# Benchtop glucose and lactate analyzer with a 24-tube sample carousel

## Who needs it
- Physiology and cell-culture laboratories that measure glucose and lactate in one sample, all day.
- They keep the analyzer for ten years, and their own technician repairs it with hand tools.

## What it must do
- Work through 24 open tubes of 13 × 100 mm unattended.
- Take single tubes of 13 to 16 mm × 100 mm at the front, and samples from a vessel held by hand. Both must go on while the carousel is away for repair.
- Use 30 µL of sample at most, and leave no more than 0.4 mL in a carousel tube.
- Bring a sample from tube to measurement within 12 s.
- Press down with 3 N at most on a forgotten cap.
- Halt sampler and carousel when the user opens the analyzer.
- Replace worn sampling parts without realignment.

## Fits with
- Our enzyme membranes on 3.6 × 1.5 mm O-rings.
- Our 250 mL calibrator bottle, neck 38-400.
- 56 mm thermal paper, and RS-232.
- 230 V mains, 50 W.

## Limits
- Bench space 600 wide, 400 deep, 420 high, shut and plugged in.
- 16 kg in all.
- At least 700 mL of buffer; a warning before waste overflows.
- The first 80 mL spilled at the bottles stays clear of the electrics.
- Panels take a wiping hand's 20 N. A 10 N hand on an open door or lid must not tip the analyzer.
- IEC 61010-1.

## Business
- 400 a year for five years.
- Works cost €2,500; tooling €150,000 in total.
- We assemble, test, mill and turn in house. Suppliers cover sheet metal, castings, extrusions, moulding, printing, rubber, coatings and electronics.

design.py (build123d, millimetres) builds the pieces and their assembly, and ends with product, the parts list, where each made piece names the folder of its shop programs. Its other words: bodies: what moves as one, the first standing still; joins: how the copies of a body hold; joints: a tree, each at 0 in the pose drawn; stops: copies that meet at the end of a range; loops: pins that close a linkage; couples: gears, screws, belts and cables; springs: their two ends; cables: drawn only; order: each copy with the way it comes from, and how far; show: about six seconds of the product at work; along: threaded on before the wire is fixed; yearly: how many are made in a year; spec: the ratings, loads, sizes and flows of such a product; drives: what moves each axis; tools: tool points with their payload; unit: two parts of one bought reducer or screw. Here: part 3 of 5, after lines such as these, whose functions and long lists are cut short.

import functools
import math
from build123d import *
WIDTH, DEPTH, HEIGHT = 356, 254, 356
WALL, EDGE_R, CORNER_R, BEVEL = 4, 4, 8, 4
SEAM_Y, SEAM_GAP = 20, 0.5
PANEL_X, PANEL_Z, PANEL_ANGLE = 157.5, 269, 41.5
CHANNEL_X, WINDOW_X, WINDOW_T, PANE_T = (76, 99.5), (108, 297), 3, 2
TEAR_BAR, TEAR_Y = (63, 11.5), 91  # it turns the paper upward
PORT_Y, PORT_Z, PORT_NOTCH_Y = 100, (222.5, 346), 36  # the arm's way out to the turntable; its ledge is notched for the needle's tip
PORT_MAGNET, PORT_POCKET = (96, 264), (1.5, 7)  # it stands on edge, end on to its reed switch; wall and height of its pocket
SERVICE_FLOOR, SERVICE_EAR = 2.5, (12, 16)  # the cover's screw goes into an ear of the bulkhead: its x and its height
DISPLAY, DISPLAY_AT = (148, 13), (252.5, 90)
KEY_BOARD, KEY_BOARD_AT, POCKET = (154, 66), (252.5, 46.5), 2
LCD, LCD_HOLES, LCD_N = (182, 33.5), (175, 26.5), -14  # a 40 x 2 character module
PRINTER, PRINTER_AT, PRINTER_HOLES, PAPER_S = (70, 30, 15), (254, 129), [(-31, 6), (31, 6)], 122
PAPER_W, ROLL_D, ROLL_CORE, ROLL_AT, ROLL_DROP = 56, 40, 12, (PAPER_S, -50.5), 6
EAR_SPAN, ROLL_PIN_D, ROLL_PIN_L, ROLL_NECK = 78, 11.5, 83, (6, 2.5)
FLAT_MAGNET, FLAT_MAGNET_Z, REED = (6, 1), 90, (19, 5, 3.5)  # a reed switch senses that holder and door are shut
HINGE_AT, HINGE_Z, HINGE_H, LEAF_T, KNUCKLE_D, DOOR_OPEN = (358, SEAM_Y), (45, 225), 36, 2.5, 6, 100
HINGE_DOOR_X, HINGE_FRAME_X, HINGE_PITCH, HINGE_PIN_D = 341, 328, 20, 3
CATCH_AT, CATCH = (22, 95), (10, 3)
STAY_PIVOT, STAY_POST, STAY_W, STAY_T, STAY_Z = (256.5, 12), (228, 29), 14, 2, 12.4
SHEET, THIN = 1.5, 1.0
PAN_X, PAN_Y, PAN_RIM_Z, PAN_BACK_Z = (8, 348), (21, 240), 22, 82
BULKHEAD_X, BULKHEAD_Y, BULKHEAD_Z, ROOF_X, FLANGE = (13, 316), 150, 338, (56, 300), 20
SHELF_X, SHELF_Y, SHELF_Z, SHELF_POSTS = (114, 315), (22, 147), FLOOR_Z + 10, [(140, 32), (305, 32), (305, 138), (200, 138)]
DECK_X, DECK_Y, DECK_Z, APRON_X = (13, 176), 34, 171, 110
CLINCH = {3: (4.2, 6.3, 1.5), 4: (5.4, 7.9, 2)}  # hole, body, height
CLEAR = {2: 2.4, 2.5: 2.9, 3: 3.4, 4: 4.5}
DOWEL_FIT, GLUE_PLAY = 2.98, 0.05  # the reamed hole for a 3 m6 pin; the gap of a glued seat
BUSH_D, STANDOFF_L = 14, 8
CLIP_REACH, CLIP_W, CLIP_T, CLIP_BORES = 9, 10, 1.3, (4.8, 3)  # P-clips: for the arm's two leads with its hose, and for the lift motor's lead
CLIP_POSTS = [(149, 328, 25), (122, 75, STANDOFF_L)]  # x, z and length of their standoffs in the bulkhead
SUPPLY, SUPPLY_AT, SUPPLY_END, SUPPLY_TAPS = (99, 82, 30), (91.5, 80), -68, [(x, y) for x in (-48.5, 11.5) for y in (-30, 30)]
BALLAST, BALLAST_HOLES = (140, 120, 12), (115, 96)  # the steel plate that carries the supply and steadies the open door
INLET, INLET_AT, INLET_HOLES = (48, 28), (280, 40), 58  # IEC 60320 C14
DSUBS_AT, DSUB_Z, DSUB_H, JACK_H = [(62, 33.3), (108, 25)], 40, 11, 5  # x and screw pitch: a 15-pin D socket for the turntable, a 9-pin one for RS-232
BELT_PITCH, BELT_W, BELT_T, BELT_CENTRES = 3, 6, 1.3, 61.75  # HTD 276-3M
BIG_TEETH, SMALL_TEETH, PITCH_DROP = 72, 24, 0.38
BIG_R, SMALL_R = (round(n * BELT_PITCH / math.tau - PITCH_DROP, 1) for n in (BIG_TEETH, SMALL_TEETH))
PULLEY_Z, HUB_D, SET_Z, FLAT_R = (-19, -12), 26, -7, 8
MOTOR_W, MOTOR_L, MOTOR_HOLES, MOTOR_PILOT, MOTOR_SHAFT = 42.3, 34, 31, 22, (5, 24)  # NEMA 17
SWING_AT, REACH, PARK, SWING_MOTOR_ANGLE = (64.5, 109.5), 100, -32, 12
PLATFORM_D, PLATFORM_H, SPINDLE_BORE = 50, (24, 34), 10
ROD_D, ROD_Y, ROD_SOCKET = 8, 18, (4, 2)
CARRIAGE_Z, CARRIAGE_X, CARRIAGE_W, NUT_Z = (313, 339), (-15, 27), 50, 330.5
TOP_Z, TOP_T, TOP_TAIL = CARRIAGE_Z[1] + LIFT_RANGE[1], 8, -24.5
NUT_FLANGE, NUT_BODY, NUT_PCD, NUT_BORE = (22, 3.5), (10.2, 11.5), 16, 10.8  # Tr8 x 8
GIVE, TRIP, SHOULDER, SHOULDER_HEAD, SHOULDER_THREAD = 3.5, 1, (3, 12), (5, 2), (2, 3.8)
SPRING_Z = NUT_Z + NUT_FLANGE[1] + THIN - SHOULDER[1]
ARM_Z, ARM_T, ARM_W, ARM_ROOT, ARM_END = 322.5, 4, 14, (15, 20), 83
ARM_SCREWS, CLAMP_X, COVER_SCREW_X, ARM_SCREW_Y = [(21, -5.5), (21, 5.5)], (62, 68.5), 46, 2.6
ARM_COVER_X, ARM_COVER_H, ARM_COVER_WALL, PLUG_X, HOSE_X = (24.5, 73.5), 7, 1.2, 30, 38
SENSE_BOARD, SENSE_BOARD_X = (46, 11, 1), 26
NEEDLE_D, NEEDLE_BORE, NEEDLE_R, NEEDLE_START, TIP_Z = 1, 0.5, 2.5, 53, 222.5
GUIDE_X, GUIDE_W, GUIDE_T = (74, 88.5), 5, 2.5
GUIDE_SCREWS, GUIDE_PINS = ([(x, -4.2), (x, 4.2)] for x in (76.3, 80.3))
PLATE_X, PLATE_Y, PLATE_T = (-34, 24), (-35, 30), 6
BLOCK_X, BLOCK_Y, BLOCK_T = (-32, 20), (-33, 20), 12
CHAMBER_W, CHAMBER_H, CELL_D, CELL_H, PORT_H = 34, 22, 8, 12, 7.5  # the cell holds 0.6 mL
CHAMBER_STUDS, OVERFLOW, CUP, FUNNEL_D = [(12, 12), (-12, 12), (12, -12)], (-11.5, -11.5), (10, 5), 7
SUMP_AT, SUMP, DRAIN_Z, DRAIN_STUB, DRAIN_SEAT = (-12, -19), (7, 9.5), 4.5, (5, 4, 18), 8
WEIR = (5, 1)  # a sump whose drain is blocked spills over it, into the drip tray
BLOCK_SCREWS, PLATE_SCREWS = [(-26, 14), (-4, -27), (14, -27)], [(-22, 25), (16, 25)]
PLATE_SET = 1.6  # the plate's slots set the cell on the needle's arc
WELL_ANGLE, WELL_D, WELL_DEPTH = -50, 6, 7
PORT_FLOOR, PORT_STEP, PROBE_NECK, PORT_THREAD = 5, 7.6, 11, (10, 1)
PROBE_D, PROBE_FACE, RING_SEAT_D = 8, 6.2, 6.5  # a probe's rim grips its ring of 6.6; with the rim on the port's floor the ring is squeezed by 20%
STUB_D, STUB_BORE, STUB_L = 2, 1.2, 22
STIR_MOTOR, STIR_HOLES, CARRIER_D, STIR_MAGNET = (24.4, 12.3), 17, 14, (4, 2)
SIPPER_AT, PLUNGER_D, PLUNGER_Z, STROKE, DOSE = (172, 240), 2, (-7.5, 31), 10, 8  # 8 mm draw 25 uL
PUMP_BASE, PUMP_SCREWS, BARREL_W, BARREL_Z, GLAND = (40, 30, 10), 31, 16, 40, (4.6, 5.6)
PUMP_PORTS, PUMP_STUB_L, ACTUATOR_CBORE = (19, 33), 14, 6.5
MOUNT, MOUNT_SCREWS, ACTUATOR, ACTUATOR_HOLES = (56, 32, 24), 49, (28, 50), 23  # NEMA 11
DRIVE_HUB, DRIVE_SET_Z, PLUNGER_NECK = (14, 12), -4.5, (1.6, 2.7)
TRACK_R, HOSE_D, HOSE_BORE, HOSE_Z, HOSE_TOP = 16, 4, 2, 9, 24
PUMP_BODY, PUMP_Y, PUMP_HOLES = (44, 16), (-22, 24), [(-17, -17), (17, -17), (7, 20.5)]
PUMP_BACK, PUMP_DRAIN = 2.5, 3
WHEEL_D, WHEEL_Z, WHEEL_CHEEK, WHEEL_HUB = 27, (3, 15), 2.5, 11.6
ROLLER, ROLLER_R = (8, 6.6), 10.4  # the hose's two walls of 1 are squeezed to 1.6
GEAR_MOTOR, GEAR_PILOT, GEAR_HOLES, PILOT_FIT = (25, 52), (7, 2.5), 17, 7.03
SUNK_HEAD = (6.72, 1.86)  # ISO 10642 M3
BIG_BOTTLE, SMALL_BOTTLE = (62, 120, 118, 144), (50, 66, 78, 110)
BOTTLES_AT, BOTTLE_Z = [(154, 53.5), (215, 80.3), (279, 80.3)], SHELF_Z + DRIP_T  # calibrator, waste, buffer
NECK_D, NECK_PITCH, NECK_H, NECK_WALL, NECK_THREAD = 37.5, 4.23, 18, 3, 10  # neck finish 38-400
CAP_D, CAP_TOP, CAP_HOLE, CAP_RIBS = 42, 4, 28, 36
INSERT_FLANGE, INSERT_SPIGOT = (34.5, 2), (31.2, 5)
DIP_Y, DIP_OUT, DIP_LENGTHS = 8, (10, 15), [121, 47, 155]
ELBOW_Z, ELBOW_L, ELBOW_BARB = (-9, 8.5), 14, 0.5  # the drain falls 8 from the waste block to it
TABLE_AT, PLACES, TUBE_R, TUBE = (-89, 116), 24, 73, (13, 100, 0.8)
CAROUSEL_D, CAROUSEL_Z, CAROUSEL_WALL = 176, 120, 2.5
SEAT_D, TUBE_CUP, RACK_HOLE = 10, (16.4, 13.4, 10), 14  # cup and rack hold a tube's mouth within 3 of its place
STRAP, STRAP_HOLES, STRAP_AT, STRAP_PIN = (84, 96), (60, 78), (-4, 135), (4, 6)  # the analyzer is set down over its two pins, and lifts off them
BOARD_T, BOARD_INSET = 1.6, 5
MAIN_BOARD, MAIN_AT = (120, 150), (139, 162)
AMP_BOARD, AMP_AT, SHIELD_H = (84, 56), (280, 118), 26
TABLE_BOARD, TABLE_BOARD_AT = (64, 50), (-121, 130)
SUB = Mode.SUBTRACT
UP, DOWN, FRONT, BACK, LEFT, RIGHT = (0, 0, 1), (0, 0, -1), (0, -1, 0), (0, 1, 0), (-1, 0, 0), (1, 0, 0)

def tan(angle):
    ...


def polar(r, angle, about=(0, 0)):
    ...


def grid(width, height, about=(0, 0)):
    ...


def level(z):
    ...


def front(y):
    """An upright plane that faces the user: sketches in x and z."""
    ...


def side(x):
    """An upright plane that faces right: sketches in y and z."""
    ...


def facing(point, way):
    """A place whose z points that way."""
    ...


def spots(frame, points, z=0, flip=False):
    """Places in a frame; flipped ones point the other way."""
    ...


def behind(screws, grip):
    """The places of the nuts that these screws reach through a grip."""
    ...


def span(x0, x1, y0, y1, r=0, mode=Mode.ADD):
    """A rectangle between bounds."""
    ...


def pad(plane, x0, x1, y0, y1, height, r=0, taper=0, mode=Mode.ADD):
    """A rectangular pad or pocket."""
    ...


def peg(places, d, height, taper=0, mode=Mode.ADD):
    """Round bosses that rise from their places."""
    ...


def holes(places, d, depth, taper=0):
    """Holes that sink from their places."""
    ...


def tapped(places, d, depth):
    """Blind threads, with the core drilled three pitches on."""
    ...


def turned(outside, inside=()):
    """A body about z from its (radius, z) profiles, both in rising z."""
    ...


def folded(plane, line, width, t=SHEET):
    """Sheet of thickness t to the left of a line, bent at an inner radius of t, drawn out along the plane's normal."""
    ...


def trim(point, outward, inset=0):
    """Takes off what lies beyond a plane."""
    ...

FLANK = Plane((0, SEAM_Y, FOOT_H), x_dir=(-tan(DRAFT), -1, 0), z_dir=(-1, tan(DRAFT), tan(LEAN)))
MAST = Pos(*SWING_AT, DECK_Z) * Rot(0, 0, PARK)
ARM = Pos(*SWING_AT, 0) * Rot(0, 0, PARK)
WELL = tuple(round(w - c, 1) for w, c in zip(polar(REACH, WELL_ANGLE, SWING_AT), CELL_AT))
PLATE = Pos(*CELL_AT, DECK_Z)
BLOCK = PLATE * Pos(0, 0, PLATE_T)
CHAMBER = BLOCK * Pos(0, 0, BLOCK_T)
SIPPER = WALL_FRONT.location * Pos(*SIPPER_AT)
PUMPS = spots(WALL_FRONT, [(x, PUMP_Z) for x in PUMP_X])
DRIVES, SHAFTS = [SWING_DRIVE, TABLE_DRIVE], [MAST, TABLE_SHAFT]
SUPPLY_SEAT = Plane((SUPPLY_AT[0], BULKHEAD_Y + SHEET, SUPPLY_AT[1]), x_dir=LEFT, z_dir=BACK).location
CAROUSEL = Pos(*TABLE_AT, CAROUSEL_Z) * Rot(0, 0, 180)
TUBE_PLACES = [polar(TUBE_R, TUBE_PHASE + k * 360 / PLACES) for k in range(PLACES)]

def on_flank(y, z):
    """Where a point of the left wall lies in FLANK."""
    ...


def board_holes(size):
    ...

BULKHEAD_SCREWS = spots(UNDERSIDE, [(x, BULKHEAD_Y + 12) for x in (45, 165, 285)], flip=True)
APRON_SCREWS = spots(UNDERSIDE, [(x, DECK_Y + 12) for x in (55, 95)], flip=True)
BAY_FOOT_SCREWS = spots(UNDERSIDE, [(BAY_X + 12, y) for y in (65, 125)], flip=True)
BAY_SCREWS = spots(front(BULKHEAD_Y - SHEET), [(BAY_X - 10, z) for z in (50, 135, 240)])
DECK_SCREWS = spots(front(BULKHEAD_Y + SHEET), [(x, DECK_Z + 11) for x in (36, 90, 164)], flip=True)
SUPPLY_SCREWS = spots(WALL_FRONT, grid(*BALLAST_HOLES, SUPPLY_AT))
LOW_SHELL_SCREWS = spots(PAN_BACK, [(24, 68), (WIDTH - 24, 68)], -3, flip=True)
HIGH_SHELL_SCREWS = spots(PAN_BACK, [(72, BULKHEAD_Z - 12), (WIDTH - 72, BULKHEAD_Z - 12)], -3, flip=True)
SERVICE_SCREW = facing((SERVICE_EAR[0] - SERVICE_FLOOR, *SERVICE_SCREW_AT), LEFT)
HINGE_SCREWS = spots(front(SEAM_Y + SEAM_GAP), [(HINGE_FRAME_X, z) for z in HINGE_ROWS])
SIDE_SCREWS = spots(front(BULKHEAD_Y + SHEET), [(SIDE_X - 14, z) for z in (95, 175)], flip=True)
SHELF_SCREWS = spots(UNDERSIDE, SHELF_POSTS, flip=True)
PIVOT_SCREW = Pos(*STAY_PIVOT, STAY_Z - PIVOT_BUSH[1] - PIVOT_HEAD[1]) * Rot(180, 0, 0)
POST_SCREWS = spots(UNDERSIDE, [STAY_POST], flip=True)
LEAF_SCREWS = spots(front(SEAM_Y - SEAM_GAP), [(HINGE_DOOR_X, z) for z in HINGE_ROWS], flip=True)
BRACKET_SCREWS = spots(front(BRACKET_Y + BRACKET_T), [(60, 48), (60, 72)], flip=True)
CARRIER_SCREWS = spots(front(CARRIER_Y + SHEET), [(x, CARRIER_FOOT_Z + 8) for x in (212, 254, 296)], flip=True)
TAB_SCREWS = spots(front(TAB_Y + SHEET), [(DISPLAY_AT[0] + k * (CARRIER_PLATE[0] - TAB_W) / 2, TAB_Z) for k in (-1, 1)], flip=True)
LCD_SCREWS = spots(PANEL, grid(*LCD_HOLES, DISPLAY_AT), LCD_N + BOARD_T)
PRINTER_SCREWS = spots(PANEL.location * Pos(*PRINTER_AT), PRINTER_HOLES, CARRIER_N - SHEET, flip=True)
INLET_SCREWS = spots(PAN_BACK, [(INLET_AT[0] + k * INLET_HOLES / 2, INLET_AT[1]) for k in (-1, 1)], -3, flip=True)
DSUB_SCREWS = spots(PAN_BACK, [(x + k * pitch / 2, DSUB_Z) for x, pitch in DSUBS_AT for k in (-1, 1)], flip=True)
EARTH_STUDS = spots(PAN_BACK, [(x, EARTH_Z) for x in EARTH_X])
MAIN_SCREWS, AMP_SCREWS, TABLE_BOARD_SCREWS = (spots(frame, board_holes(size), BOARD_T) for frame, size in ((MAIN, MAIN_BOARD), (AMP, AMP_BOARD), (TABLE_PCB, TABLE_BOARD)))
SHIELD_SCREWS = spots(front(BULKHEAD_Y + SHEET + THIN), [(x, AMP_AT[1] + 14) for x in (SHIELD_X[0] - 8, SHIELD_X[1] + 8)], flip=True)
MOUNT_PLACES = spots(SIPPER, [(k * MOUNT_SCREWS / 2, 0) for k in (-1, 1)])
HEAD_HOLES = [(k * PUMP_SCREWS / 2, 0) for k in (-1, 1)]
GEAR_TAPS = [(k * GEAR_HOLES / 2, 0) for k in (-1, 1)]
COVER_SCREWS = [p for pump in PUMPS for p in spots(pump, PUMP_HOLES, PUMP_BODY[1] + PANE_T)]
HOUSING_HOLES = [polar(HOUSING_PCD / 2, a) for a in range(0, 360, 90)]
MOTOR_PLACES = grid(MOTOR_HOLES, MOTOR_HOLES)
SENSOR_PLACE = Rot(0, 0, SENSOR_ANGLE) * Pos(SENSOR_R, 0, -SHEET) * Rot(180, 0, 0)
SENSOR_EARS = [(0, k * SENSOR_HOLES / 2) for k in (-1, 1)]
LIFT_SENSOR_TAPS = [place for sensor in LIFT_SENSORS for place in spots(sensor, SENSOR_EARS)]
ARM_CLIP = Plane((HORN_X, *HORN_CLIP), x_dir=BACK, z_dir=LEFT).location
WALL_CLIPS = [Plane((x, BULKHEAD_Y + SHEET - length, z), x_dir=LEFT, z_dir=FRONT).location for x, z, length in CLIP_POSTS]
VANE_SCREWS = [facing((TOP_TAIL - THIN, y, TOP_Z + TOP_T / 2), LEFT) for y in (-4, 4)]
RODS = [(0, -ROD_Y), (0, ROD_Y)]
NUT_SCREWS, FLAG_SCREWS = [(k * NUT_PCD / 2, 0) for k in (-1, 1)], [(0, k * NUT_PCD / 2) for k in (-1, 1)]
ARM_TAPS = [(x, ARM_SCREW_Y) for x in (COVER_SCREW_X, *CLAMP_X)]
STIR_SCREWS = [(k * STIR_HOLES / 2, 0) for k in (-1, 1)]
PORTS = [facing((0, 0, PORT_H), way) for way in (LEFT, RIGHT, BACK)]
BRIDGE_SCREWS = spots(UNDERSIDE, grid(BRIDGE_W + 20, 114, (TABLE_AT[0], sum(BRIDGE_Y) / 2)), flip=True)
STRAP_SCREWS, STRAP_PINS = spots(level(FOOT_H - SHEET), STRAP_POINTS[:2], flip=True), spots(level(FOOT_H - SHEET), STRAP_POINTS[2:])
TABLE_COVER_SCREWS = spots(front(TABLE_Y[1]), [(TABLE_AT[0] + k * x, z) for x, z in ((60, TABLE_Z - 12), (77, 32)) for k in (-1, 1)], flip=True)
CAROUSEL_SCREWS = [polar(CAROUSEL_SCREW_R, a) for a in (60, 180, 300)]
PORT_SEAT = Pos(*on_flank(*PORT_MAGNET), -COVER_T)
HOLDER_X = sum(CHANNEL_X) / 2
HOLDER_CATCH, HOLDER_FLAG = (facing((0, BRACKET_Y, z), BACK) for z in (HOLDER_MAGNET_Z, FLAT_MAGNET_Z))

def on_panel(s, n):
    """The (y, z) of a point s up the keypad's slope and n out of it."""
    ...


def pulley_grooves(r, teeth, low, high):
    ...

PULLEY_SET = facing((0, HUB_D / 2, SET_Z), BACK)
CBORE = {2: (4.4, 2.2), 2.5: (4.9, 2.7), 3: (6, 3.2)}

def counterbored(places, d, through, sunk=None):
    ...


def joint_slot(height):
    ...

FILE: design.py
# ======== Chamber
def make_base_plate():
    with BuildPart() as plate:
        pad(level(0), *PLATE_X, *PLATE_Y, PLATE_T, 4)
        top = level(PLATE_T)
        holes([Pos(0, 0, PLATE_T)], 6.3, PLATE_T)
        counterbored(spots(top, STIR_SCREWS), 2, PLATE_T)
        holes(spots(top, BLOCK_SCREWS), 3, PLATE_T)
        holes(spots(top, [WELL]), 7, PLATE_T)
        with BuildSketch():
            with Locations(*PLATE_SCREWS):
                SlotCenterToCenter(PLATE_SET, CLEAR[3], rotation=PARK)
        extrude(amount=PLATE_T, mode=SUB)
    return plate.part


DRAIN = facing((BLOCK_X[1], SUMP_AT[1], DRAIN_Z), RIGHT)


def make_waste_block(drained=True):
    """Floor of the cell. Cell and calibrator well both overflow into its sump, which drains to the right."""
    top = level(BLOCK_T)
    with BuildPart() as block:
        pad(level(0), *BLOCK_X, *BLOCK_Y, BLOCK_T, 4)
        holes([Rot(180, 0, 0)], CARRIER_D + 2, BLOCK_T - 2)
        for source, width, depth in ((OVERFLOW, 5, 4), (WELL, 4, 1.5)):
            with BuildSketch(top):
                SlotCenterPoint(tuple((a + b) / 2 for a, b in zip(source, SUMP_AT)), SUMP_AT, width)
            extrude(amount=-depth, mode=SUB)
        pad(top, SUMP_AT[0] - WEIR[0] / 2, SUMP_AT[0] + WEIR[0] / 2, BLOCK_Y[0], SUMP_AT[1], -WEIR[1], mode=SUB)
        holes(spots(top, [SUMP_AT]), *SUMP)
        holes(spots(top, [WELL]), WELL_D, WELL_DEPTH)
        holes(spots(top, [WELL]), STUB_D + GLUE_PLAY, BLOCK_T)
        if drained:
            holes([DRAIN], DRAIN_STUB[0] + GLUE_PLAY, DRAIN_SEAT)
            holes([DRAIN], DRAIN_STUB[1], BLOCK_X[1] - SUMP_AT[0])
        tapped(spots(top, CHAMBER_STUDS), 3, 7)
        counterbored(spots(top, BLOCK_SCREWS), 3, BLOCK_T)
    return block.part


SEAL_RECESS = (12.2, 1.2)


def make_chamber():
    top, half = Pos(0, 0, CHAMBER_H), CHAMBER_W / 2
    with BuildPart() as chamber:
        pad(level(0), -half, half, -half, half, CHAMBER_H, 3)
        holes([Rot(180, 0, 0)], CELL_D, CELL_H)
        holes([Rot(180, 0, 0)], *SEAL_RECESS)
        holes([top], 2, CHAMBER_H)
        with BuildSketch(level(CHAMBER_H)):
            Circle(CUP[0] / 2)
            SlotCenterPoint((OVERFLOW[0] / 2, OVERFLOW[1] / 2), OVERFLOW, 5)
        extrude(amount=-CUP[1], mode=SUB)
        holes([Pos(0, 0, CHAMBER_H - CUP[1])], FUNNEL_D, FUNNEL_D / 2 - 1, 45)
        holes(spots(top, [OVERFLOW]), DRAIN_STUB[1], CHAMBER_H)
        holes(spots(top, CHAMBER_STUDS), CLEAR[3], CHAMBER_H)
        mouths = [port * Pos(0, 0, half) for port in PORTS]
        holes(mouths, PORT_THREAD[0], half - PROBE_NECK + 1.6)
        holes(mouths, PORT_THREAD[0] - PORT_THREAD[1], half - PORT_STEP)
        holes(mouths, PROBE_D + 0.1, half - PORT_FLOOR)
        holes(mouths, 3, half - 2)
    return chamber.part


PROBE_OUT = [(PROBE_D / 2 - 0.2, PORT_FLOOR), (PROBE_D / 2, PORT_FLOOR + 0.2), (PROBE_D / 2, PROBE_NECK), (2.75, PROBE_NECK), (2.75, 33.5), (2.25, 34)]
PROBE_IN = [(RING_SEAT_D / 2, PORT_FLOOR), (RING_SEAT_D / 2, PROBE_FACE), (1.6, PROBE_FACE), (1.6, 34)]
RETAINER_OUT = [(4.4, PROBE_NECK), (5, PROBE_NECK + 0.6), (5, 17.5), (4.2, 17.5), (4.2, 19.5), (7, 19.5), (7, 27.5), (6.5, 28)]
RETAINER_IN = [(2.85, PROBE_NECK), (2.85, 28)]


def make_probe_body():
    with BuildPart() as body:
        turned(PROBE_OUT, PROBE_IN)
    return body.part


def make_retainer():
    with BuildPart() as retainer:
        turned(RETAINER_OUT, RETAINER_IN)
    return retainer.part


def make_tube(d, bore, length):
    with BuildPart() as tube:
        with BuildSketch():
            Circle(d / 2)
            Circle(bore / 2, mode=SUB)
        extrude(amount=length)
    return tube.part


def make_well_stub():
    return make_tube(STUB_D, STUB_BORE, STUB_L)


def make_drain_stub():
    return make_tube(*DRAIN_STUB)


CARRIER_OUT, CARRIER_IN = [(CARRIER_D / 2, 0), (CARRIER_D / 2, 8)], [(1.025, 0), (1.025, 8)]
STIR_MAGNETS = [(-4, 0), (4, 0)]


def make_magnet_carrier():
    with BuildPart() as carrier:
        turned(CARRIER_OUT, CARRIER_IN)
        holes(spots(level(8), STIR_MAGNETS), STIR_MAGNET[0] + GLUE_PLAY, STIR_MAGNET[1])
    return carrier.part


# ======== Plunger pump
def make_pump_mount():
    w, h, t = MOUNT
    top = level(-SHEET)
    with BuildPart() as mount:
        pad(top, -w / 2, w / 2, -h / 2, h / 2, -t, 3)
        holes([Pos(0, 0, -SHEET)], MOTOR_PILOT + 0.1, t)
        counterbored(spots(top, grid(ACTUATOR_HOLES, ACTUATOR_HOLES)), 2.5, t, ACTUATOR_CBORE)
        tapped(spots(top, HEAD_HOLES + [(k * MOUNT_SCREWS / 2, 0) for k in (-1, 1)]), 3, 9.5)
    return mount.part


def make_pump_base():
    w, h, t = PUMP_BASE
    with BuildPart() as base:
        pad(level(0), -w / 2, w / 2, -h / 2, h / 2, t, 4)
        holes([Pos(0, 0, t)], PLUNGER_D + 0.1, t)
        holes(spots(level(t), HEAD_HOLES), CLEAR[3], t)
    return base.part


PUMP_MOUTHS = [(facing((0, BARREL_W / 2, z), BACK), d + GLUE_PLAY) for z, d in zip(PUMP_PORTS, (STUB_D, NEEDLE_D))]


def make_pump_housing():
    (w, h, t), half = PUMP_BASE, BARREL_W / 2
    with BuildPart() as housing:
        pad(level(t), -w / 2, w / 2, -half, half, 5, 4)
        pad(level(t), -half, half, -half, half, BARREL_Z - t, 4)
        seat = [Pos(0, 0, t) * Rot(180, 0, 0)]
        holes(seat, *GLAND)
        holes(seat, PLUNGER_D + 0.6, PUMP_PORTS[1] + 1.5 - t)
        holes(spots(level(t + 5), HEAD_HOLES), CLEAR[3], 5)
        for mouth, d in PUMP_MOUTHS:
            holes([mouth], d, half)
    return housing.part


SPACER_OUT, SPACER_IN = [(2.25, 0), (2.25, 2)], [(1.1, 0), (1.1, 2)]


def make_seal_spacer():
    with BuildPart() as spacer:
        turned(SPACER_OUT, SPACER_IN)
    return spacer.part


PLUNGER_L, PLUNGER_LEAD = PLUNGER_Z[1] - PLUNGER_Z[0], 0.4
NECK_Z = [DRIVE_SET_Z - PLUNGER_Z[0] + k * PLUNGER_NECK[1] / 2 for k in (-1, 1)]  # the hub's set screw enters this groove
PLUNGER_OUT = [(PLUNGER_D / 2, 0), (PLUNGER_D / 2, NECK_Z[0]), *[(PLUNGER_NECK[0] / 2, z) for z in NECK_Z], (PLUNGER_D / 2, NECK_Z[1]), (PLUNGER_D / 2, PLUNGER_L - PLUNGER_LEAD), (PLUNGER_D / 2 - PLUNGER_LEAD, PLUNGER_L)]


def make_plunger():
    with BuildPart() as plunger:
        turned(PLUNGER_OUT)
    return plunger.part


def make_pump_stub():
    return make_tube(STUB_D, STUB_BORE, PUMP_STUB_L)


def make_needle_stub():
    return make_tube(NEEDLE_D, NEEDLE_BORE, PUMP_STUB_L)

HUB_Z = (-SHEET - DRIVE_HUB[1], -SHEET)
DRIVE_HUB_OUT = [(DRIVE_HUB[0] / 2 - 0.3, HUB_Z[0]), (DRIVE_HUB[0] / 2, HUB_Z[0] + 0.3), (DRIVE_HUB[0] / 2, HUB_Z[1] - 0.3), (DRIVE_HUB[0] / 2 - 0.3, HUB_Z[1])]
DRIVE_HUB_IN = [(1.5, HUB_Z[0]), (1.5, HUB_Z[0] + 4.2), (1.25, HUB_Z[0] + 4.2), (1.25, PLUNGER_Z[0]), (1.025, PLUNGER_Z[0]), (1.025, HUB_Z[1])]
DRIVE_SET = facing((0, DRIVE_HUB[0] / 2, DRIVE_SET_Z), BACK)


def make_drive_hub():
    """It insulates the wetted plunger from the chassis, so that the buffer in the hose does not earth the sensing needle."""
    with BuildPart() as hub:
        turned(DRIVE_HUB_OUT, DRIVE_HUB_IN)
        holes([DRIVE_SET], 3, DRIVE_HUB[0] / 2)
    return hub.part


# ======== Roller pumps
HOSE_R = TRACK_R - HOSE_D / 2
ROLLER_PLACES = [polar(ROLLER_R, a) for a in (30, 150, 270)]
WHEEL_SET = facing((0, WHEEL_HUB / 2, HOSE_Z), BACK)
WHEEL_OUT = [(WHEEL_D / 2, WHEEL_Z[0]), (WHEEL_D / 2, WHEEL_Z[0] + WHEEL_CHEEK), (WHEEL_HUB / 2, WHEEL_Z[0] + WHEEL_CHEEK), (WHEEL_HUB / 2, WHEEL_Z[1] - WHEEL_CHEEK),
             (WHEEL_D / 2, WHEEL_Z[1] - WHEEL_CHEEK), (WHEEL_D / 2, WHEEL_Z[1])]
WHEEL_IN = [(2.025, WHEEL_Z[0]), (2.025, WHEEL_Z[1])]
ROLLER_OUT = [(ROLLER[0] / 2 - 0.3, 0), (ROLLER[0] / 2, 0.3), (ROLLER[0] / 2, ROLLER[1] - 0.3), (ROLLER[0] / 2 - 0.3, ROLLER[1])]
ROLLER_IN = [(1.55, 0), (1.55, ROLLER[1])]


def make_roller_housing():
    """The motor is screwed to its back, with its pilot in the reamed bore: that centres the wheel in the track and shuts off the electrics."""
    w, t = PUMP_BODY
    slot = HOSE_D + 0.1
    with BuildPart() as housing:
        pad(level(0), -w / 2, w / 2, *PUMP_Y, t, 5)
        with BuildSketch(level(PUMP_BACK)) as track:
            Circle(TRACK_R)
            span(-TRACK_R, TRACK_R, 0, TRACK_R + 1)
            fillet([v for v in track.vertices() if abs(v.Y - TRACK_R - 1) < 0.01], 2.1)
        extrude(amount=t, mode=SUB)
        # Slots for the hose's two legs and for the key of the wheel's set screw; a split hose drains forward into the bottle bay
        for x in (-TRACK_R, -slot / 2, TRACK_R - slot):
            pad(level(HOSE_Z - HOSE_D / 2), x, x + slot, TRACK_R - 2, PUMP_Y[1], t, mode=SUB)
        pad(level(t - PUMP_DRAIN), -slot / 2, slot / 2, PUMP_Y[0], 0, t, mode=SUB)
        holes([Pos(0, 0, PUMP_BACK)], PILOT_FIT, PUMP_BACK)
        holes(spots(level(PUMP_BACK), GEAR_TAPS), CLEAR[3], PUMP_BACK)
        holes(spots(level(PUMP_BACK), GEAR_TAPS), *SUNK_HEAD, 45)
        holes(spots(level(t), PUMP_HOLES), CLEAR[3], t)
    return housing.part


def make_roller_cover():
    with BuildPart() as cover:
        pad(level(0), -PUMP_BODY[0] / 2, PUMP_BODY[0] / 2, *PUMP_Y, PANE_T, 5)
        holes(spots(level(PANE_T), PUMP_HOLES), CLEAR[3], PANE_T)
    return cover.part


def make_roller_wheel():
    with BuildPart() as wheel:
        turned(WHEEL_OUT, WHEEL_IN)
        holes(spots(level(WHEEL_Z[1]), ROLLER_PLACES), DOWEL_FIT, WHEEL_Z[1] - WHEEL_Z[0])
        holes([WHEEL_SET], 3, WHEEL_HUB / 2)
    return wheel.part


def make_roller():
    with BuildPart() as roller:
        turned(ROLLER_OUT, ROLLER_IN)
    return roller.part


# ======== Cap inserts; z = 0 is the bottle's rim. An insert with its tubes stands still while the open-topped cap is unscrewed
INSERT_OUT = [(INSERT_SPIGOT[0] / 2 - 1, -INSERT_SPIGOT[1]), (INSERT_SPIGOT[0] / 2, 1 - INSERT_SPIGOT[1]), (INSERT_SPIGOT[0] / 2, 0), (INSERT_FLANGE[0] / 2, 0), (INSERT_FLANGE[0] / 2, INSERT_FLANGE[1])]
INSERT_T = INSERT_FLANGE[1] + INSERT_SPIGOT[1]
DIPS = [(0, -DIP_Y), (0, DIP_Y)]  # two tubes, between which the level is sensed; the front one draws the liquid


def make_cap_insert():
    with BuildPart() as insert:
        turned(INSERT_OUT)
        holes(spots(level(INSERT_FLANGE[1]), DIPS), STUB_D + GLUE_PLAY, INSERT_T)
        holes([Pos(DIP_Y, 0, INSERT_FLANGE[1])], 1.5, INSERT_T)  # vent
    return insert.part


def make_waste_insert():
    """The drain's elbow snaps into the middle, and is pulled out before the bottle is taken."""
    with BuildPart() as insert:
        add(make_cap_insert())
        holes([Pos(0, 0, INSERT_FLANGE[1])], DRAIN_STUB[0] + 0.3, INSERT_T)
    return insert.part


def make_calibrator_dip():
    return make_tube(STUB_D, STUB_BORE, DIP_LENGTHS[0])


def make_waste_dip():
    return make_tube(STUB_D, STUB_BORE, DIP_LENGTHS[1])


def make_buffer_dip():
    return make_tube(STUB_D, STUB_BORE, DIP_LENGTHS[2])


# ======== Bare boards
def bare_board(size):
    with BuildPart() as board:
        pad(level(0), 0, size[0], 0, size[1], BOARD_T)
        holes(spots(level(BOARD_T), board_holes(size)), 3.2, BOARD_T)
    return board.part


def make_main_board():
    return bare_board(MAIN_BOARD)


def make_amplifier_board():
    return bare_board(AMP_BOARD)


def make_turntable_board():
    return bare_board(TABLE_BOARD)


def make_key_board():
    (w, h), (x, s) = KEY_BOARD, KEY_BOARD_AT
    with BuildPart() as board:
        pad(level(0), x - w / 2, x + w / 2, s - h / 2, s + h / 2, THIN)
    return board.part


def make_sensing_board():
    length, w, t = SENSE_BOARD
    with BuildPart() as board:
        pad(level(0), SENSE_BOARD_X, SENSE_BOARD_X + length, -w / 2, w / 2, t)
        joint_slot(t)
        holes(spots(level(t), ARM_TAPS), 2.2, t)
    return board.part


# ======== Bought parts
HEADS = {"ISO4762": {2: (3.8, 2), 2.5: (4.5, 2.5), 3: (5.5, 3)}, "ISO7045": {2: (4, 1.6), 3: (5.6, 2.4), 4: (8, 3.1)}, "TAPPING": {2.9: (5.5, 2.4), 3.5: (6.6, 2.9)}}


@functools.cache
def make_screw(name):
    kind, size = name.split()
    d, length = map(float, size.lstrip("M").split("x"))
    with BuildPart() as screw:
        if kind == "ISO4026":
            turned([(0.38 * d, -length), (d / 2, 0.12 * d - length), (d / 2, 0)])
            top = 0
        elif kind == "ISO10642":
            turned([(0.38 * d, -length), (d / 2, 0.12 * d - length), (d / 2, -SUNK_HEAD[1]), (SUNK_HEAD[0] / 2, 0)])
            top = 0
        else:
            across, top = HEADS[kind][d]
            point = [(0.1 * d, -length), (d / 2, 0.8 * d - length)] if kind == "TAPPING" else [(0.38 * d, -length), (d / 2, 0.12 * d - length)]
            crown = [(across / 2, 0.9 * top), (0.45 * across, top)] if kind == "ISO4762" else [(across / 2, 0.45 * top), (0.3 * across, top)]
            turned([*point, (d / 2, 0), (across / 2, 0), *crown])
        with BuildSketch(level(top)):
            if kind in ("ISO4762", "ISO4026", "ISO10642"):
                RegularPolygon(d * (0.48 if top else 0.29), 6)
            else:
                Rectangle(0.9 * d, 0.22 * d)
                Rectangle(0.22 * d, 0.9 * d)
        extrude(amount=-0.45 * d, mode=SUB)
    return screw.part


@functools.cache
def make_round(outside, inside=()):
    """A bought part that is round, from its (radius, z) profiles."""
    with BuildPart() as part:
        turned(outside, inside)
    return part.part


def make_ring(d, bore, low, high):
    return make_round(((d / 2, low), (d / 2, high)), ((bore / 2, low), (bore / 2, high)) if bore else ())


def make_clinch_nut(d):
    hole, body, height = CLINCH[d]
    return make_round(((hole / 2, -0.9), (hole / 2, 0), (body / 2, 0), (body / 2, height)), ((d / 2, -0.9), (d / 2, height)))


def make_dowel(d, length):
    return make_round(((0.4 * d, 0), (d / 2, 0.3), (d / 2, length - 0.3), (0.4 * d, length)))


def make_spring_pin(d, length):
    """As it sits, closed up in its hole."""
    with BuildPart() as pin:
        turned([(0.42 * d, 0), (d / 2, 0.6), (d / 2, length - 0.6), (0.42 * d, length)], [(0.3 * d, 0), (0.3 * d, length)])
        pad(level(0), -0.1, 0.1, 0, d, length, mode=SUB)
    return pin.part


@functools.cache
def make_nut(d, flats, height):
    with BuildPart() as nut:
        with BuildSketch():
            RegularPolygon(flats / 2, 6, major_radius=False)
            Circle(d / 2, mode=SUB)
        extrude(amount=height)
    return nut.part


@functools.cache
def make_o_ring(bore, cord):
    with BuildPart() as ring:
        Torus((bore + cord) / 2, cord / 2)
    return ring.part


def make_toothed_washer():
    """DIN 6798 A, M4, pressed flat."""
    with BuildPart() as washer:
        with BuildSketch():
            Circle(4)
            Circle(2.15, mode=SUB)
            with PolarLocations(4, 11):
                Rectangle(1.8, 0.4, mode=SUB)
        extrude(amount=0.5)
    return washer.part


def make_jack_post():
    with BuildPart() as post:
        add(make_nut(3, 5, JACK_H))
        turned([(1.2, -6), (1.5, -5.7), (1.5, 0), (2, 0), (2, 1)])
    return post.part


def make_membrane():
    """An O-ring 3.6 x 1.5 that carries the enzyme film against the probe's face; the film is drawn 0.2 thick."""
    with BuildPart() as membrane:
        add(make_o_ring(3.6, 1.5))
        peg([Pos(0, 0, (PROBE_FACE - PORT_FLOOR) / 2 - 0.2)], 5.1, 0.2)
    return membrane.part


def make_cap():
    with BuildPart() as cap:
        turned([(CAP_D / 2, -NECK_THREAD), (CAP_D / 2, CAP_TOP - 1), (CAP_D / 2 - 1, CAP_TOP)], [(NECK_D / 2, -NECK_THREAD), (NECK_D / 2, INSERT_FLANGE[1]), (CAP_HOLE / 2, INSERT_FLANGE[1]), (CAP_HOLE / 2, CAP_TOP)])
        peg(spots(level(1 - NECK_THREAD), [polar(CAP_D / 2 - 0.3, k * 360 / CAP_RIBS) for k in range(CAP_RIBS)]), 1.6, NECK_THREAD + CAP_TOP - 2.5)
    return cap.part


def make_elbow():
    (low, high), d, bore = ELBOW_Z, *DRAIN_STUB[:2]
    with BuildPart() as elbow:
        with BuildLine(Plane.YZ):
            FilletPolyline((0, low), (0, high), (-ELBOW_L, high), radius=4)
        with BuildSketch(level(low)):
            Circle(d / 2)
            Circle(bore / 2, mode=SUB)
        sweep()
        add(make_ring(d + 5, d - 0.5, INSERT_FLANGE[1], CAP_TOP))
        # Four barbed fingers catch under the cap's insert
        under = -INSERT_SPIGOT[1]
        turned([(d / 2, low), (d / 2 + ELBOW_BARB, under - 1), (d / 2 + ELBOW_BARB, under - 0.3), (d / 2, under + 0.1)], [(d / 2 - 0.2, low), (d / 2 - 0.2, under + 0.1)])
        for a, b in ((d, 0.5), (0.5, d)):
            pad(level(low), -a, a, -b, b, INSERT_FLANGE[1] - 0.5 - low, mode=SUB)
    return elbow.part


def make_strap_pin():
    """Its head is really pressed flush, and the sheet flows into a groove under it."""
    r, length = STRAP_PIN[0] / 2, STRAP_PIN[1]
    return make_round(((r + 1, -0.5), (r + 1, 0), (r + 0.02, 0), (r + 0.02, SHEET), (r, SHEET), (r, length - 2), (r - 1.2, length)))


def make_reed_switch():
    """Its sticky back is z = 0; the lead leaves toward +x."""
    length, w, t = REED
    with BuildPart() as switch:
        pad(level(0), -length / 2, length / 2, -w / 2, w / 2, t, 1)
    return switch.part


def make_bush():
    with BuildPart() as bush:
        r = BUSH_D / 2
        turned([(r - 0.4, -6), (r + 0.5, -SHEET - 0.8), (r + 0.5, -SHEET), (r, -SHEET), (r, 0), (r + 1.5, 0), (r + 1.5, 1.5)], [(r - 1.2, -6), (r - 1.2, 1.5)])
        for a, b in ((r + 1, 0.4), (0.4, r + 1)):
            pad(level(-6), -a, a, -b, b, 6, mode=SUB)
    return bush.part


def make_lamp():
    with BuildPart() as lamp:
        turned([(2.9, 0), (2.9, 1), (2.5, 1), (2.5, 6.1), (2.2, 7.3), (1.3, 8.2), (0.2, 8.6)])
        pad(level(0), -1.5, 1.5, -0.25, 0.25, -4)
    return lamp.part


def make_stepper(width=MOTOR_W, length=MOTOR_L, pitch=MOTOR_HOLES, screw=3, bore=8.2):
    """The case of a stepper motor; its face is z = 0."""
    with BuildPart() as motor:
        with BuildSketch() as face:
            Rectangle(width, width)
            chamfer(face.vertices(), width / 12)
        extrude(amount=-length)
        peg([Pos()], MOTOR_PILOT, 2)
        holes([Pos(0, 0, 2)], bore, length - 1)
        holes(spots(level(0), grid(pitch, pitch)), screw, 5)
        pad(level(2 - length), width / 2, width / 2 + 5, -7, 7, 7)
    return motor.part


def make_lift_motor():
    with BuildPart() as motor:
        add(make_stepper())
        holes(spots(level(-MOTOR_L), MOTOR_PLACES, flip=True), 3, 7)
    return motor.part


def make_shaft(d, length, flat, rotor):
    """A motor's rotor, as a journal of (diameter, length), and its shaft with a flat toward +y."""
    with BuildPart() as shaft:
        turned([(rotor[0] / 2, -rotor[1]), (rotor[0] / 2, 0), (d / 2, 0), (d / 2, length)])
        if flat:
            pad(front(d / 2 - 0.5), -d, d, length - flat, length, -1, mode=SUB)
    return shaft.part


def make_small_pulley():
    """HTD 3M, 24 teeth, flanged; z as in the drive."""
    low, high = PULLEY_Z[0] - 0.2, PULLEY_Z[1] + 0.2
    with BuildPart() as pulley:
        turned([(13, low - 1), (13, low), (SMALL_R, low), (SMALL_R, high), (13, high), (13, high + 1), (8, high + 1), (8, -4)], [(2.51, low - 1), (2.51, -4)])
        pulley_grooves(SMALL_R, SMALL_TEETH, low, high)
        holes([facing((0, -8, SET_Z), FRONT)], 3, 8)
    return pulley.part


def make_belt():
    """Its teeth are left off: it lies on the pulleys' tips."""
    slant = math.degrees(math.acos((BIG_R - SMALL_R) / BELT_CENTRES))
    with BuildPart() as belt:
        with BuildSketch():
            for out, mode in ((BELT_T, Mode.ADD), (0, SUB)):
                big, small = polar(BIG_R + out, slant), polar(SMALL_R + out, slant, (BELT_CENTRES, 0))
                with BuildLine():
                    ThreePointArc(big, (-BIG_R - out, 0), (big[0], -big[1]))
                    Line((big[0], -big[1]), (small[0], -small[1]))
                    ThreePointArc((small[0], -small[1]), (BELT_CENTRES + SMALL_R + out, 0), small)
                    Line(small, big)
                make_face(mode=mode)
        extrude(amount=BELT_W)
    return belt.part


def make_photo_sensor():
    """Its foot is z = 0; the slot opens toward -x."""
    with BuildPart() as sensor:
        pad(level(0), -5, 5, -11.5, 11.5, 3, 2)
        pad(level(0), -12.5, 5, -4, 4, 15.5)
        pad(level(8), -12.5, -5, -4, 4, 4, mode=SUB)
        holes(spots(level(3), SENSOR_EARS), 3.2, 3)
    return sensor.part


def make_lead_nut():
    with BuildPart() as nut:
        turned([(NUT_BODY[0] / 2, -NUT_BODY[1]), (NUT_BODY[0] / 2, 0), (NUT_FLANGE[0] / 2, 0), (NUT_FLANGE[0] / 2, NUT_FLANGE[1])], [(4.05, -NUT_BODY[1]), (4.05, NUT_FLANGE[1])])
        holes(spots(level(NUT_FLANGE[1]), NUT_SCREWS), SHOULDER[0] + 0.3, NUT_FLANGE[1])
        holes(spots(level(NUT_FLANGE[1]), FLAG_SCREWS), 3, NUT_FLANGE[1])
    return nut.part


def make_shoulder_screw():
    """Its shoulder stands on z = 0."""
    (d, length), (head, height), (thread_d, thread_l) = SHOULDER, SHOULDER_HEAD, SHOULDER_THREAD
    with BuildPart() as screw:
        turned([(thread_d / 2 - 0.25, -thread_l), (thread_d / 2, 0.25 - thread_l), (thread_d / 2, 0), (d / 2, 0), (d / 2, length), (head / 2, length), (head / 2, length + height)])
        with BuildSketch(level(length + height)):
            RegularPolygon(1, 6, major_radius=False)
        extrude(amount=-1.3, mode=SUB)
    return screw.part


def make_clip(bore):
    """A P-clip as it sits, screwed shut on z = 0; its loop lies toward +x."""
    with BuildPart() as clip:
        with BuildSketch(front(CLIP_W / 2)):
            span(-3.5, CLIP_REACH, 0, 2 * CLIP_T)
            with Locations((CLIP_REACH, CLIP_T + bore / 2)):
                Circle(CLIP_T + bore / 2)
                Circle(bore / 2, mode=SUB)
        extrude(amount=CLIP_W)
        holes([Pos(0, 0, 2 * CLIP_T)], CLEAR[3], 2 * CLIP_T)
    return clip.part


ROD_Z = (DECK_Z + PLATFORM_H[1] - ROD_SOCKET[0], TOP_Z + ROD_SOCKET[1])
ROD_L = ROD_Z[1] - ROD_Z[0]


def make_guide_rod():
    with BuildPart() as rod:
        turned([(3.6, 0), (3.995, 0.4), (3.995, ROD_L - 0.4), (3.6, ROD_L)])
        holes([Rot(180, 0, 0), Pos(0, 0, ROD_L)], 3, 9)
    return rod.part


def make_round_motor(size, pilot, pitch, screw, depth, bore):
    with BuildPart() as motor:
        turned([(size[0] / 2 - 1, -size[1]), (size[0] / 2, 1 - size[1]), (size[0] / 2, 0), (pilot[0] / 2, 0), (pilot[0] / 2, pilot[1])])
        holes([Pos(0, 0, pilot[1])], bore, 10.5 + pilot[1])
        holes(spots(level(0), [(-pitch / 2, 0), (pitch / 2, 0)]), screw, depth)
    return motor.part


def make_pump_hose():
    with BuildPart() as hose:
        with BuildLine():
            Line((-HOSE_R, HOSE_TOP), (-HOSE_R, 0))
            ThreePointArc((-HOSE_R, 0), (0, -HOSE_R), (HOSE_R, 0))
            Line((HOSE_R, 0), (HOSE_R, HOSE_TOP))
        with BuildSketch(front(HOSE_TOP)):
            with Locations((-HOSE_R, 0)):
                Circle(HOSE_D / 2)
                Circle(HOSE_BORE / 2, mode=SUB)
        sweep()
    return hose.part


def make_stir_bar():
    with BuildPart() as bar:
        Cylinder(1.2, 6.5, rotation=(0, 90, 0))
        fillet(bar.edges().filter_by(GeomType.CIRCLE), 0.9)
    return bar.part


def make_hinge_leaf(on_door):
    """z along the pin. Each leaf is screwed on by itself, and the loose pin then joins them."""
    k, r, half = (-1 if on_door else 1), KNUCKLE_D / 2, HINGE_H / 2
    near, far = sorted((k * SEAM_GAP, k * (SEAM_GAP + LEAF_T)))
    start = (HINGE_DOOR_X - 5 if on_door else HINGE_FRAME_X - 6) - HINGE_AT[0]
    with BuildPart() as leaf:
        pad(level(-half), start, -r - 0.4, near, far, HINGE_H)
        for z0, z1 in ((-6, 6),) if on_door else ((-half, -6.05), (6.05, half)):
            pad(level(z0), start, 0, near, far, z1 - z0)
            peg([Pos(0, 0, z0)], KNUCKLE_D, z1 - z0)
        holes([Pos(0, 0, half)], HINGE_PIN_D + 0.06, HINGE_H)
        rows = (-HINGE_PITCH / 2, HINGE_PITCH / 2)
        holes([facing((HINGE_DOOR_X - HINGE_AT[0], far, z), BACK) for z in rows], 3.2 if on_door else 7, LEAF_T)
        if not on_door:
            holes([facing((HINGE_FRAME_X - HINGE_AT[0], far, z), BACK) for z in rows], CLEAR[4], LEAF_T)
    return leaf.part


def make_hinge_pin():
    r, half = HINGE_PIN_D / 2, HINGE_H / 2
    return make_round(((r - 0.5, -half), (r, 1 - half), (r, half), (r + 0.7, half), (r + 0.7, half + 1.5)))


def make_display():
    with BuildPart() as display:
        pad(level(0), -LCD[0] / 2, LCD[0] / 2, -LCD[1] / 2, LCD[1] / 2, BOARD_T)
        pad(level(BOARD_T), -DISPLAY[0] / 2 - 4, DISPLAY[0] / 2 + 4, -13, 13, -LCD_N - BOARD_T - WALL - 0.4)
        holes(spots(level(BOARD_T), grid(*LCD_HOLES)), 3.2, BOARD_T)
    return display.part


ROLL_CENTRE = (on_panel(*ROLL_AT)[0], on_panel(*ROLL_AT)[1] - (ROLL_CORE - ROLL_PIN_D) / 2)


def make_printer():
    w, length, h = PRINTER
    with BuildPart() as printer:
        pad(level(0), -w / 2, w / 2, -length / 2, length / 2, h)
        trim((0, 1, h), (0, tan(PANEL_ANGLE), 1))
        pad(level(0), -PAPER_W / 2 - 0.5, PAPER_W / 2 + 0.5, PAPER_S - PRINTER_AT[1] - 1, PAPER_S - PRINTER_AT[1] + 1, h, mode=SUB)
        holes(spots(level(0), PRINTER_HOLES, flip=True), 3, 6)
    return printer.part


def make_paper_strip():
    """It leaves the printer, slides up the tear bar and curls back over the top."""
    (y, z), upright = on_panel(PAPER_S, 0), TEAR_Y + PANE_T + 0.3
    line = [on_panel(PAPER_S, ROLL_AT[1] + ROLL_D / 2 - 0.15), (upright, z - (upright - y) / tan(PANEL_ANGLE)), (upright, HEIGHT + 1), (95.5, 361), (100, 363.5), (107, 364.5), (116, 363.5), (124, 359)]
    with BuildPart() as paper:
        folded(side(0), line, PAPER_W, 0.2)
        with BuildSketch(side(0)):
            with Locations(ROLL_CENTRE):
                Circle(ROLL_D / 2 + 0.2)
                Circle(ROLL_D / 2, mode=SUB)
        extrude(amount=PAPER_W)
    return paper.part


def make_ballast():
    """Its front, z = 0, lies on the bulkhead; the supply's screws are sunk in it."""
    w, h, t = BALLAST
    with BuildPart() as ballast:
        pad(level(0), -w / 2, w / 2, -h / 2, h / 2, t)
        holes(spots(level(t), grid(*BALLAST_HOLES)), 4, t)
        counterbored(spots(level(0), SUPPLY_TAPS, flip=True), 3, t)
    return ballast.part


def make_supply():
    """Enclosed switching supply with covered terminals at one end; its back is z = 0, and it shares x and y with its ballast."""
    w, h, t = SUPPLY
    with BuildPart() as supply:
        pad(level(0), SUPPLY_END, SUPPLY_END + w, -h / 2, h / 2, 2)
        pad(level(0), SUPPLY_END + 16, SUPPLY_END + w, -h / 2, h / 2, t)
        pad(level(0), SUPPLY_END + 1, SUPPLY_END + 15, -20, 20, 14.5)
        holes(spots(level(0), SUPPLY_TAPS, flip=True), 3, 5)
    return supply.part


def make_inlet():
    with BuildPart() as inlet:
        pad(level(0), -INLET_HOLES / 2 - 4, INLET_HOLES / 2 + 4, -INLET[1] / 2 - 2, INLET[1] / 2 + 2, 3, 3)
        pad(level(0), -INLET[0] / 2, INLET[0] / 2, -INLET[1] / 2, INLET[1] / 2, -30, 1.5)
        pad(level(3), 1, 21, -12, 12, -17, 2, mode=SUB)
        for x, y in ((13, -7), (13, 7), (9, 0)):
            pad(level(-14), x - 2, x + 2, y - 1, y + 1, 13)
        pad(level(3), -22, -11, -9, 9, 3, 1)
        pad(level(3), -9, -1, -12, 12, 1, 1)
        holes(spots(level(3), [(k * INLET_HOLES / 2, 0) for k in (-1, 1)]), CLEAR[3], 3)
    return inlet.part


def make_dsub_socket(pitch):
    half = pitch / 2
    with BuildPart() as socket:
        pad(level(0), -half - 2.9, half + 2.9, -6.25, 6.25, -6, 1)
        pad(level(-6), 3 - half, half - 3, -DSUB_H / 2, DSUB_H / 2, -5, 1)
        pad(level(0), 4.3 - half, half - 4.3, -4, 4, 6, 2.5)
        holes(spots(level(0), [(-half, 0), (half, 0)]), 3, 6)
    return socket.part


def make_dsub_plug(pitch):
    half = pitch / 2
    with BuildPart() as plug:
        pad(level(0), 3.5 - half, half - 3.5, -4.8, 4.8, JACK_H, 3.2)
        pad(level(0), 4.3 - half, half - 4.3, -4, 4, 4.5, 2.5, mode=SUB)
        pad(level(JACK_H), -half - 3.5, half + 3.5, -7.5, 7.5, 3, 3)
        pad(level(JACK_H + 3), 3.2 - half, half - 3.2, -7.5, 7.5, 27, 3, taper=4)
        holes(spots(level(JACK_H + 3), [(-half, 0), (half, 0)]), 3.2, 3)
    return plug.part


def make_earth_lug():
    with BuildPart() as lug:
        with BuildSketch():
            Circle(4)
            span(0, 15, -2, 2)
            Circle(2.15, mode=SUB)
        extrude(amount=0.8)
    return lug.part


# ======== Where the small parts go
def along(places, z):
    return [place * Pos(0, 0, z) for place in places]


MOTORS = [drive * Pos(BELT_CENTRES, 0, 0) for drive in DRIVES]
SENSORS = [drive * SENSOR_PLACE for drive in DRIVES]
SENSOR_SCREWS = [spots(sensor, SENSOR_EARS, 3) for sensor in SENSORS]
PULLEY_SCREWS = [spots(shaft, MOTOR_PLACES, PULLEY_Z[1] + THIN) for shaft in SHAFTS]
PLATE_PLACES = spots(PLATE, PLATE_SCREWS, PLATE_T)
PROBES = [CHAMBER * port for port in PORTS]
CAPS = [Pos(*at, BOTTLE_Z + size[3]) * Rot(0, 0, turn) for at, size, turn in zip(BOTTLES_AT, (SMALL_BOTTLE, BIG_BOTTLE, BIG_BOTTLE), (0, 90, 0))]
ELBOW = Pos(CAPS[1].position)
ACTUATOR_AT = SIPPER * Pos(0, 0, -SHEET - MOUNT[2])
ARM_TOP = ARM * Pos(0, 0, ARM_Z + ARM_T)
NUT_TOP = ARM * Pos(0, 0, NUT_Z + NUT_FLANGE[1])
SPRING_SEATS = spots(ARM, NUT_SCREWS, SPRING_Z)
LIFT_MOTOR = MAST * Pos(0, 0, PULLEY_Z[0])
MOTOR_CLIP = LIFT_MOTOR * Plane((MOTOR_HOLES / 2, -MOTOR_HOLES / 2, -MOTOR_L), x_dir=FRONT, z_dir=DOWN).location
DSUBS = spots(front(PAN_Y[1] - SHEET), [(x, DSUB_Z) for x, _ in DSUBS_AT], flip=True)
LUGS = [stud * Pos(0, 0, SHEET + 0.5) * Rot(0, 0, 180 * k) for k, stud in enumerate(EARTH_STUDS)]
HOLDER = Pos(HOLDER_X, 0, 0)
CATCH_MAGNETS = [facing((CATCH_AT[0], DECK_Y, CATCH_AT[1]), FRONT), *behind([HOLDER * HOLDER_CATCH], 0), FLANK.location * PORT_SEAT * facing((-CATCH[1] / 2, 0, -CATCH[0] / 2), RIGHT)]
REEDS = [facing((HOLDER_X + 5, DECK_Y, FLAT_MAGNET_Z), FRONT), FLANK.location * Pos(*on_flank(PORT_Y + 2 + REED[0] / 2, PORT_MAGNET[1]), -WALL) * Rot(0, 180, 0)]
DIP_PLACES = [[cap * Pos(*at, CAP_TOP + out - length) for at, out in zip(DIPS, DIP_OUT)] for cap, length in zip(CAPS, DIP_LENGTHS)]
TUBES = spots(CAROUSEL, TUBE_PLACES, CAROUSEL_WALL - TUBE[0] / 2 + math.sqrt(TUBE[0] ** 2 - SEAT_D**2) / 2)

# Each use of a standard part: its piece, its places and, for what is pressed in, its sheet.
# Set screws, and screws in moving parts, motors and stay posts, are fitted with threadlocker.
USES = {
    "floor": ("Pan screw M4x6", BULKHEAD_SCREWS + BAY_FOOT_SCREWS),
    "apron": ("Pan screw M4x6", APRON_SCREWS),
    "bay": ("Pan screw M4x6", BAY_SCREWS),
    "side": ("Pan screw M4x6", SIDE_SCREWS),
    "deck": ("Pan screw M4x6", DECK_SCREWS),
    "supply": ("Pan screw M4x8", SUPPLY_SCREWS),
    "shell": ("Pan screw M4x8", LOW_SHELL_SCREWS + HIGH_SHELL_SCREWS),
    "bridge": ("Pan screw M4x6", BRIDGE_SCREWS),
    "strap": ("Pan screw M4x6", STRAP_SCREWS),
    "stay pivot": ("Pan screw M4x10", [PIVOT_SCREW]),
    "pan post": ("Pan screw M4x8", POST_SCREWS),
    "hinges": ("Pan screw M4x8", HINGE_SCREWS),
    "shelf": ("Pan screw M3x6", SHELF_SCREWS),
    "boards": ("Pan screw M3x6", MAIN_SCREWS + AMP_SCREWS),
    "shield": ("Pan screw M3x5", SHIELD_SCREWS),
    "table board": ("Pan screw M3x6", TABLE_BOARD_SCREWS),
    "display": ("Pan screw M3x6", LCD_SCREWS),
    "printer": ("Pan screw M3x6", PRINTER_SCREWS),
    "plug": ("Pan screw M3x6", along(DSUB_SCREWS[:2], JACK_H + 3)),
    "table cover": ("Pan screw M3x5", TABLE_COVER_SCREWS),
    **{f"gear motor {k}": ("Sunk screw M3x6", spots(PUMPS[k], GEAR_TAPS, PUMP_BACK)) for k in (0, 1)},
    "lift vane": ("Pan screw M3x6", [ARM * p for p in VANE_SCREWS]),
    **{f"sensor {k}": ("Pan screw M3x6", SENSOR_SCREWS[k]) for k in (0, 1)},

    **{f"motor {k}": ("Pan screw M3x5", spots(MOTORS[k], MOTOR_PLACES, -SHEET, flip=True)) for k in (0, 1)},
    **{f"housing {k}": ("Pan screw M3x8", spots(DRIVES[k], HOUSING_HOLES, -SHEET, flip=True)) for k in (0, 1)},
    "inlet": ("Pan screw M3x8", INLET_SCREWS),
    "service": ("Pan screw M3x8", [SERVICE_SCREW]),
    "lift sensors": ("Pan screw M3x10", [ARM * place for place in along(LIFT_SENSOR_TAPS, 3)]),
    "flag": ("Pan screw M3x4", spots(NUT_TOP, FLAG_SCREWS, THIN)),
    "arm clip": ("Pan screw M3x8", along([ARM * ARM_CLIP], 2 * CLIP_T)),
    "motor clip": ("Pan screw M3x8", along([MOTOR_CLIP], 2 * CLIP_T)),
    "wall clips": ("Pan screw M3x8", along(WALL_CLIPS, 2 * CLIP_T)),
    "mount": ("Pan screw M3x8", MOUNT_PLACES),
    "clamps": ("Pan screw M2x6", spots(ARM_TOP, ARM_TAPS[1:], SENSE_BOARD[2] + 2.2)),
    "guide": ("Pan screw M2x6", spots(ARM_TOP, GUIDE_SCREWS, GUIDE_T)),
    "arm cover": ("Pan screw M2x8", spots(ARM_TOP, ARM_TAPS[:1], ARM_COVER_H - 2)),
    "stirrer": ("Cap screw M2x6", spots(PLATE, STIR_SCREWS, PLATE_T - CBORE[2][1])),
    "actuator": ("Cap screw M2.5x20", spots(SIPPER, grid(ACTUATOR_HOLES, ACTUATOR_HOLES), -SHEET - ACTUATOR_CBORE)),
    "rod feet": ("Cap screw M3x10", spots(MAST, RODS, PLATFORM_H[0] + CBORE[3][1], flip=True)),
    "rod heads": ("Cap screw M3x10", spots(ARM, RODS, TOP_Z + TOP_T - CBORE[3][1])),
    "arm": ("Cap screw M3x10", spots(ARM_TOP, ARM_SCREWS)),
    "plate": ("Cap screw M3x10", PLATE_PLACES),
    "supply case": ("Cap screw M3x12", spots(SUPPLY_SEAT, SUPPLY_TAPS, CBORE[3][1], flip=True)),
    **{f"pulley {k}": ("Cap screw M3x12", PULLEY_SCREWS[k]) for k in (0, 1)},
    "block": ("Cap screw M3x14", spots(BLOCK, BLOCK_SCREWS, BLOCK_T - CBORE[3][1])),
    "pump head": ("Cap screw M3x25", spots(SIPPER, HEAD_HOLES, PUMP_BASE[2] + 5)),
    "pump covers": ("Cap screw M3x25", COVER_SCREWS),
    "bracket": ("Tapping screw 2.9x9.5", BRACKET_SCREWS),
    "leaves": ("Tapping screw 2.9x13", LEAF_SCREWS),
    "carousel": ("Tapping screw 2.9x13", spots(CAROUSEL, CAROUSEL_SCREWS, flip=True)),
    "carrier": ("Tapping screw 3.5x13", CARRIER_SCREWS + TAB_SCREWS),
    **{f"large set {k}": ("Set screw M4x5", [SHAFTS[k] * PULLEY_SET]) for k in (0, 1)},
    **{f"small set {k}": ("Set screw M3x6", [MOTORS[k] * facing((0, -8, SET_Z), FRONT)]) for k in (0, 1)},
    "hub set": ("Set screw M3x6", [SIPPER * DRIVE_SET * Pos(0, 0, -0.2)]),
    **{f"wheel set {k}": ("Set screw M3x4", [PUMPS[k] * WHEEL_SET * Pos(0, 0, -0.3)]) for k in (0, 1)},
    "pan nuts": ("Clinch nut M4", behind(LOW_SHELL_SCREWS, 3 + SHEET), "Base pan-1"),
    "bulkhead nuts": ("Clinch nut M4", behind(BULKHEAD_SCREWS + BAY_SCREWS, 2 * SHEET) + behind(HIGH_SHELL_SCREWS, 3 + SHEET), "Bulkhead-1"),
    "bay nuts": ("Clinch nut M4", behind(BAY_FOOT_SCREWS, 2 * SHEET), "Bay wall-1"),
    "side nuts": ("Clinch nut M4", behind(SIDE_SCREWS, 2 * SHEET) + behind(HINGE_SCREWS, LEAF_T + 2 * SHEET), "Side wall-1"),
    "stay nut": ("Clinch nut M4", [Pos(*STAY_PIVOT, STAY_Z + STAY_T)], "Door stay-1"),
    "deck nuts": ("Clinch nut M4", behind(DECK_SCREWS + APRON_SCREWS, 2 * SHEET), "Deck-1"),
    "bridge nuts": ("Clinch nut M4", behind(BRIDGE_SCREWS, THIN + SHEET), "Drive bridge-1"),
    "table nuts": ("Clinch nut M4", behind(STRAP_SCREWS, SHEET + THIN), "Turntable base-1"),
    "inlet nuts": ("Clinch nut M3", behind(INLET_SCREWS, 3 + SHEET), "Base pan-1"),
    "wall nuts": ("Clinch nut M3", behind(SHIELD_SCREWS, THIN + SHEET) + behind(COVER_SCREWS, PUMP_BODY[1] + PANE_T + SHEET) + behind([SERVICE_SCREW], SERVICE_FLOOR + SHEET), "Bulkhead-1"),
    "plate nuts": ("Clinch nut M3", behind(PLATE_PLACES, PLATE_T + SHEET) + behind(SENSOR_SCREWS[0], 3 + SHEET), "Deck-1"),
    "index nuts": ("Clinch nut M3", behind(SENSOR_SCREWS[1], 3 + SHEET), "Drive bridge-1"),
    "cover nuts": ("Clinch nut M3", behind(TABLE_COVER_SCREWS, 2 * THIN), "Turntable base-1"),
    "wall posts": ("Standoff M3x8", along(MAIN_SCREWS + AMP_SCREWS, -BOARD_T - STANDOFF_L), "Bulkhead-1"),
    **{f"clip post {k}": (f"Standoff M3x{length}", spots(front(BULKHEAD_Y + SHEET), [(x, z)]), "Bulkhead-1") for k, (x, z, length) in enumerate(CLIP_POSTS)},
    "table posts": ("Standoff M3x8", along(TABLE_BOARD_SCREWS, -BOARD_T - STANDOFF_L), "Turntable base-1"),
    "display posts": ("Standoff M3x10", along(LCD_SCREWS, -BOARD_T - 10), "Display carrier-1"),
    "shelf posts": ("Standoff M3x10", spots(level(SHELF_Z), SHELF_POSTS, flip=True), "Bottle shelf-1"),
}
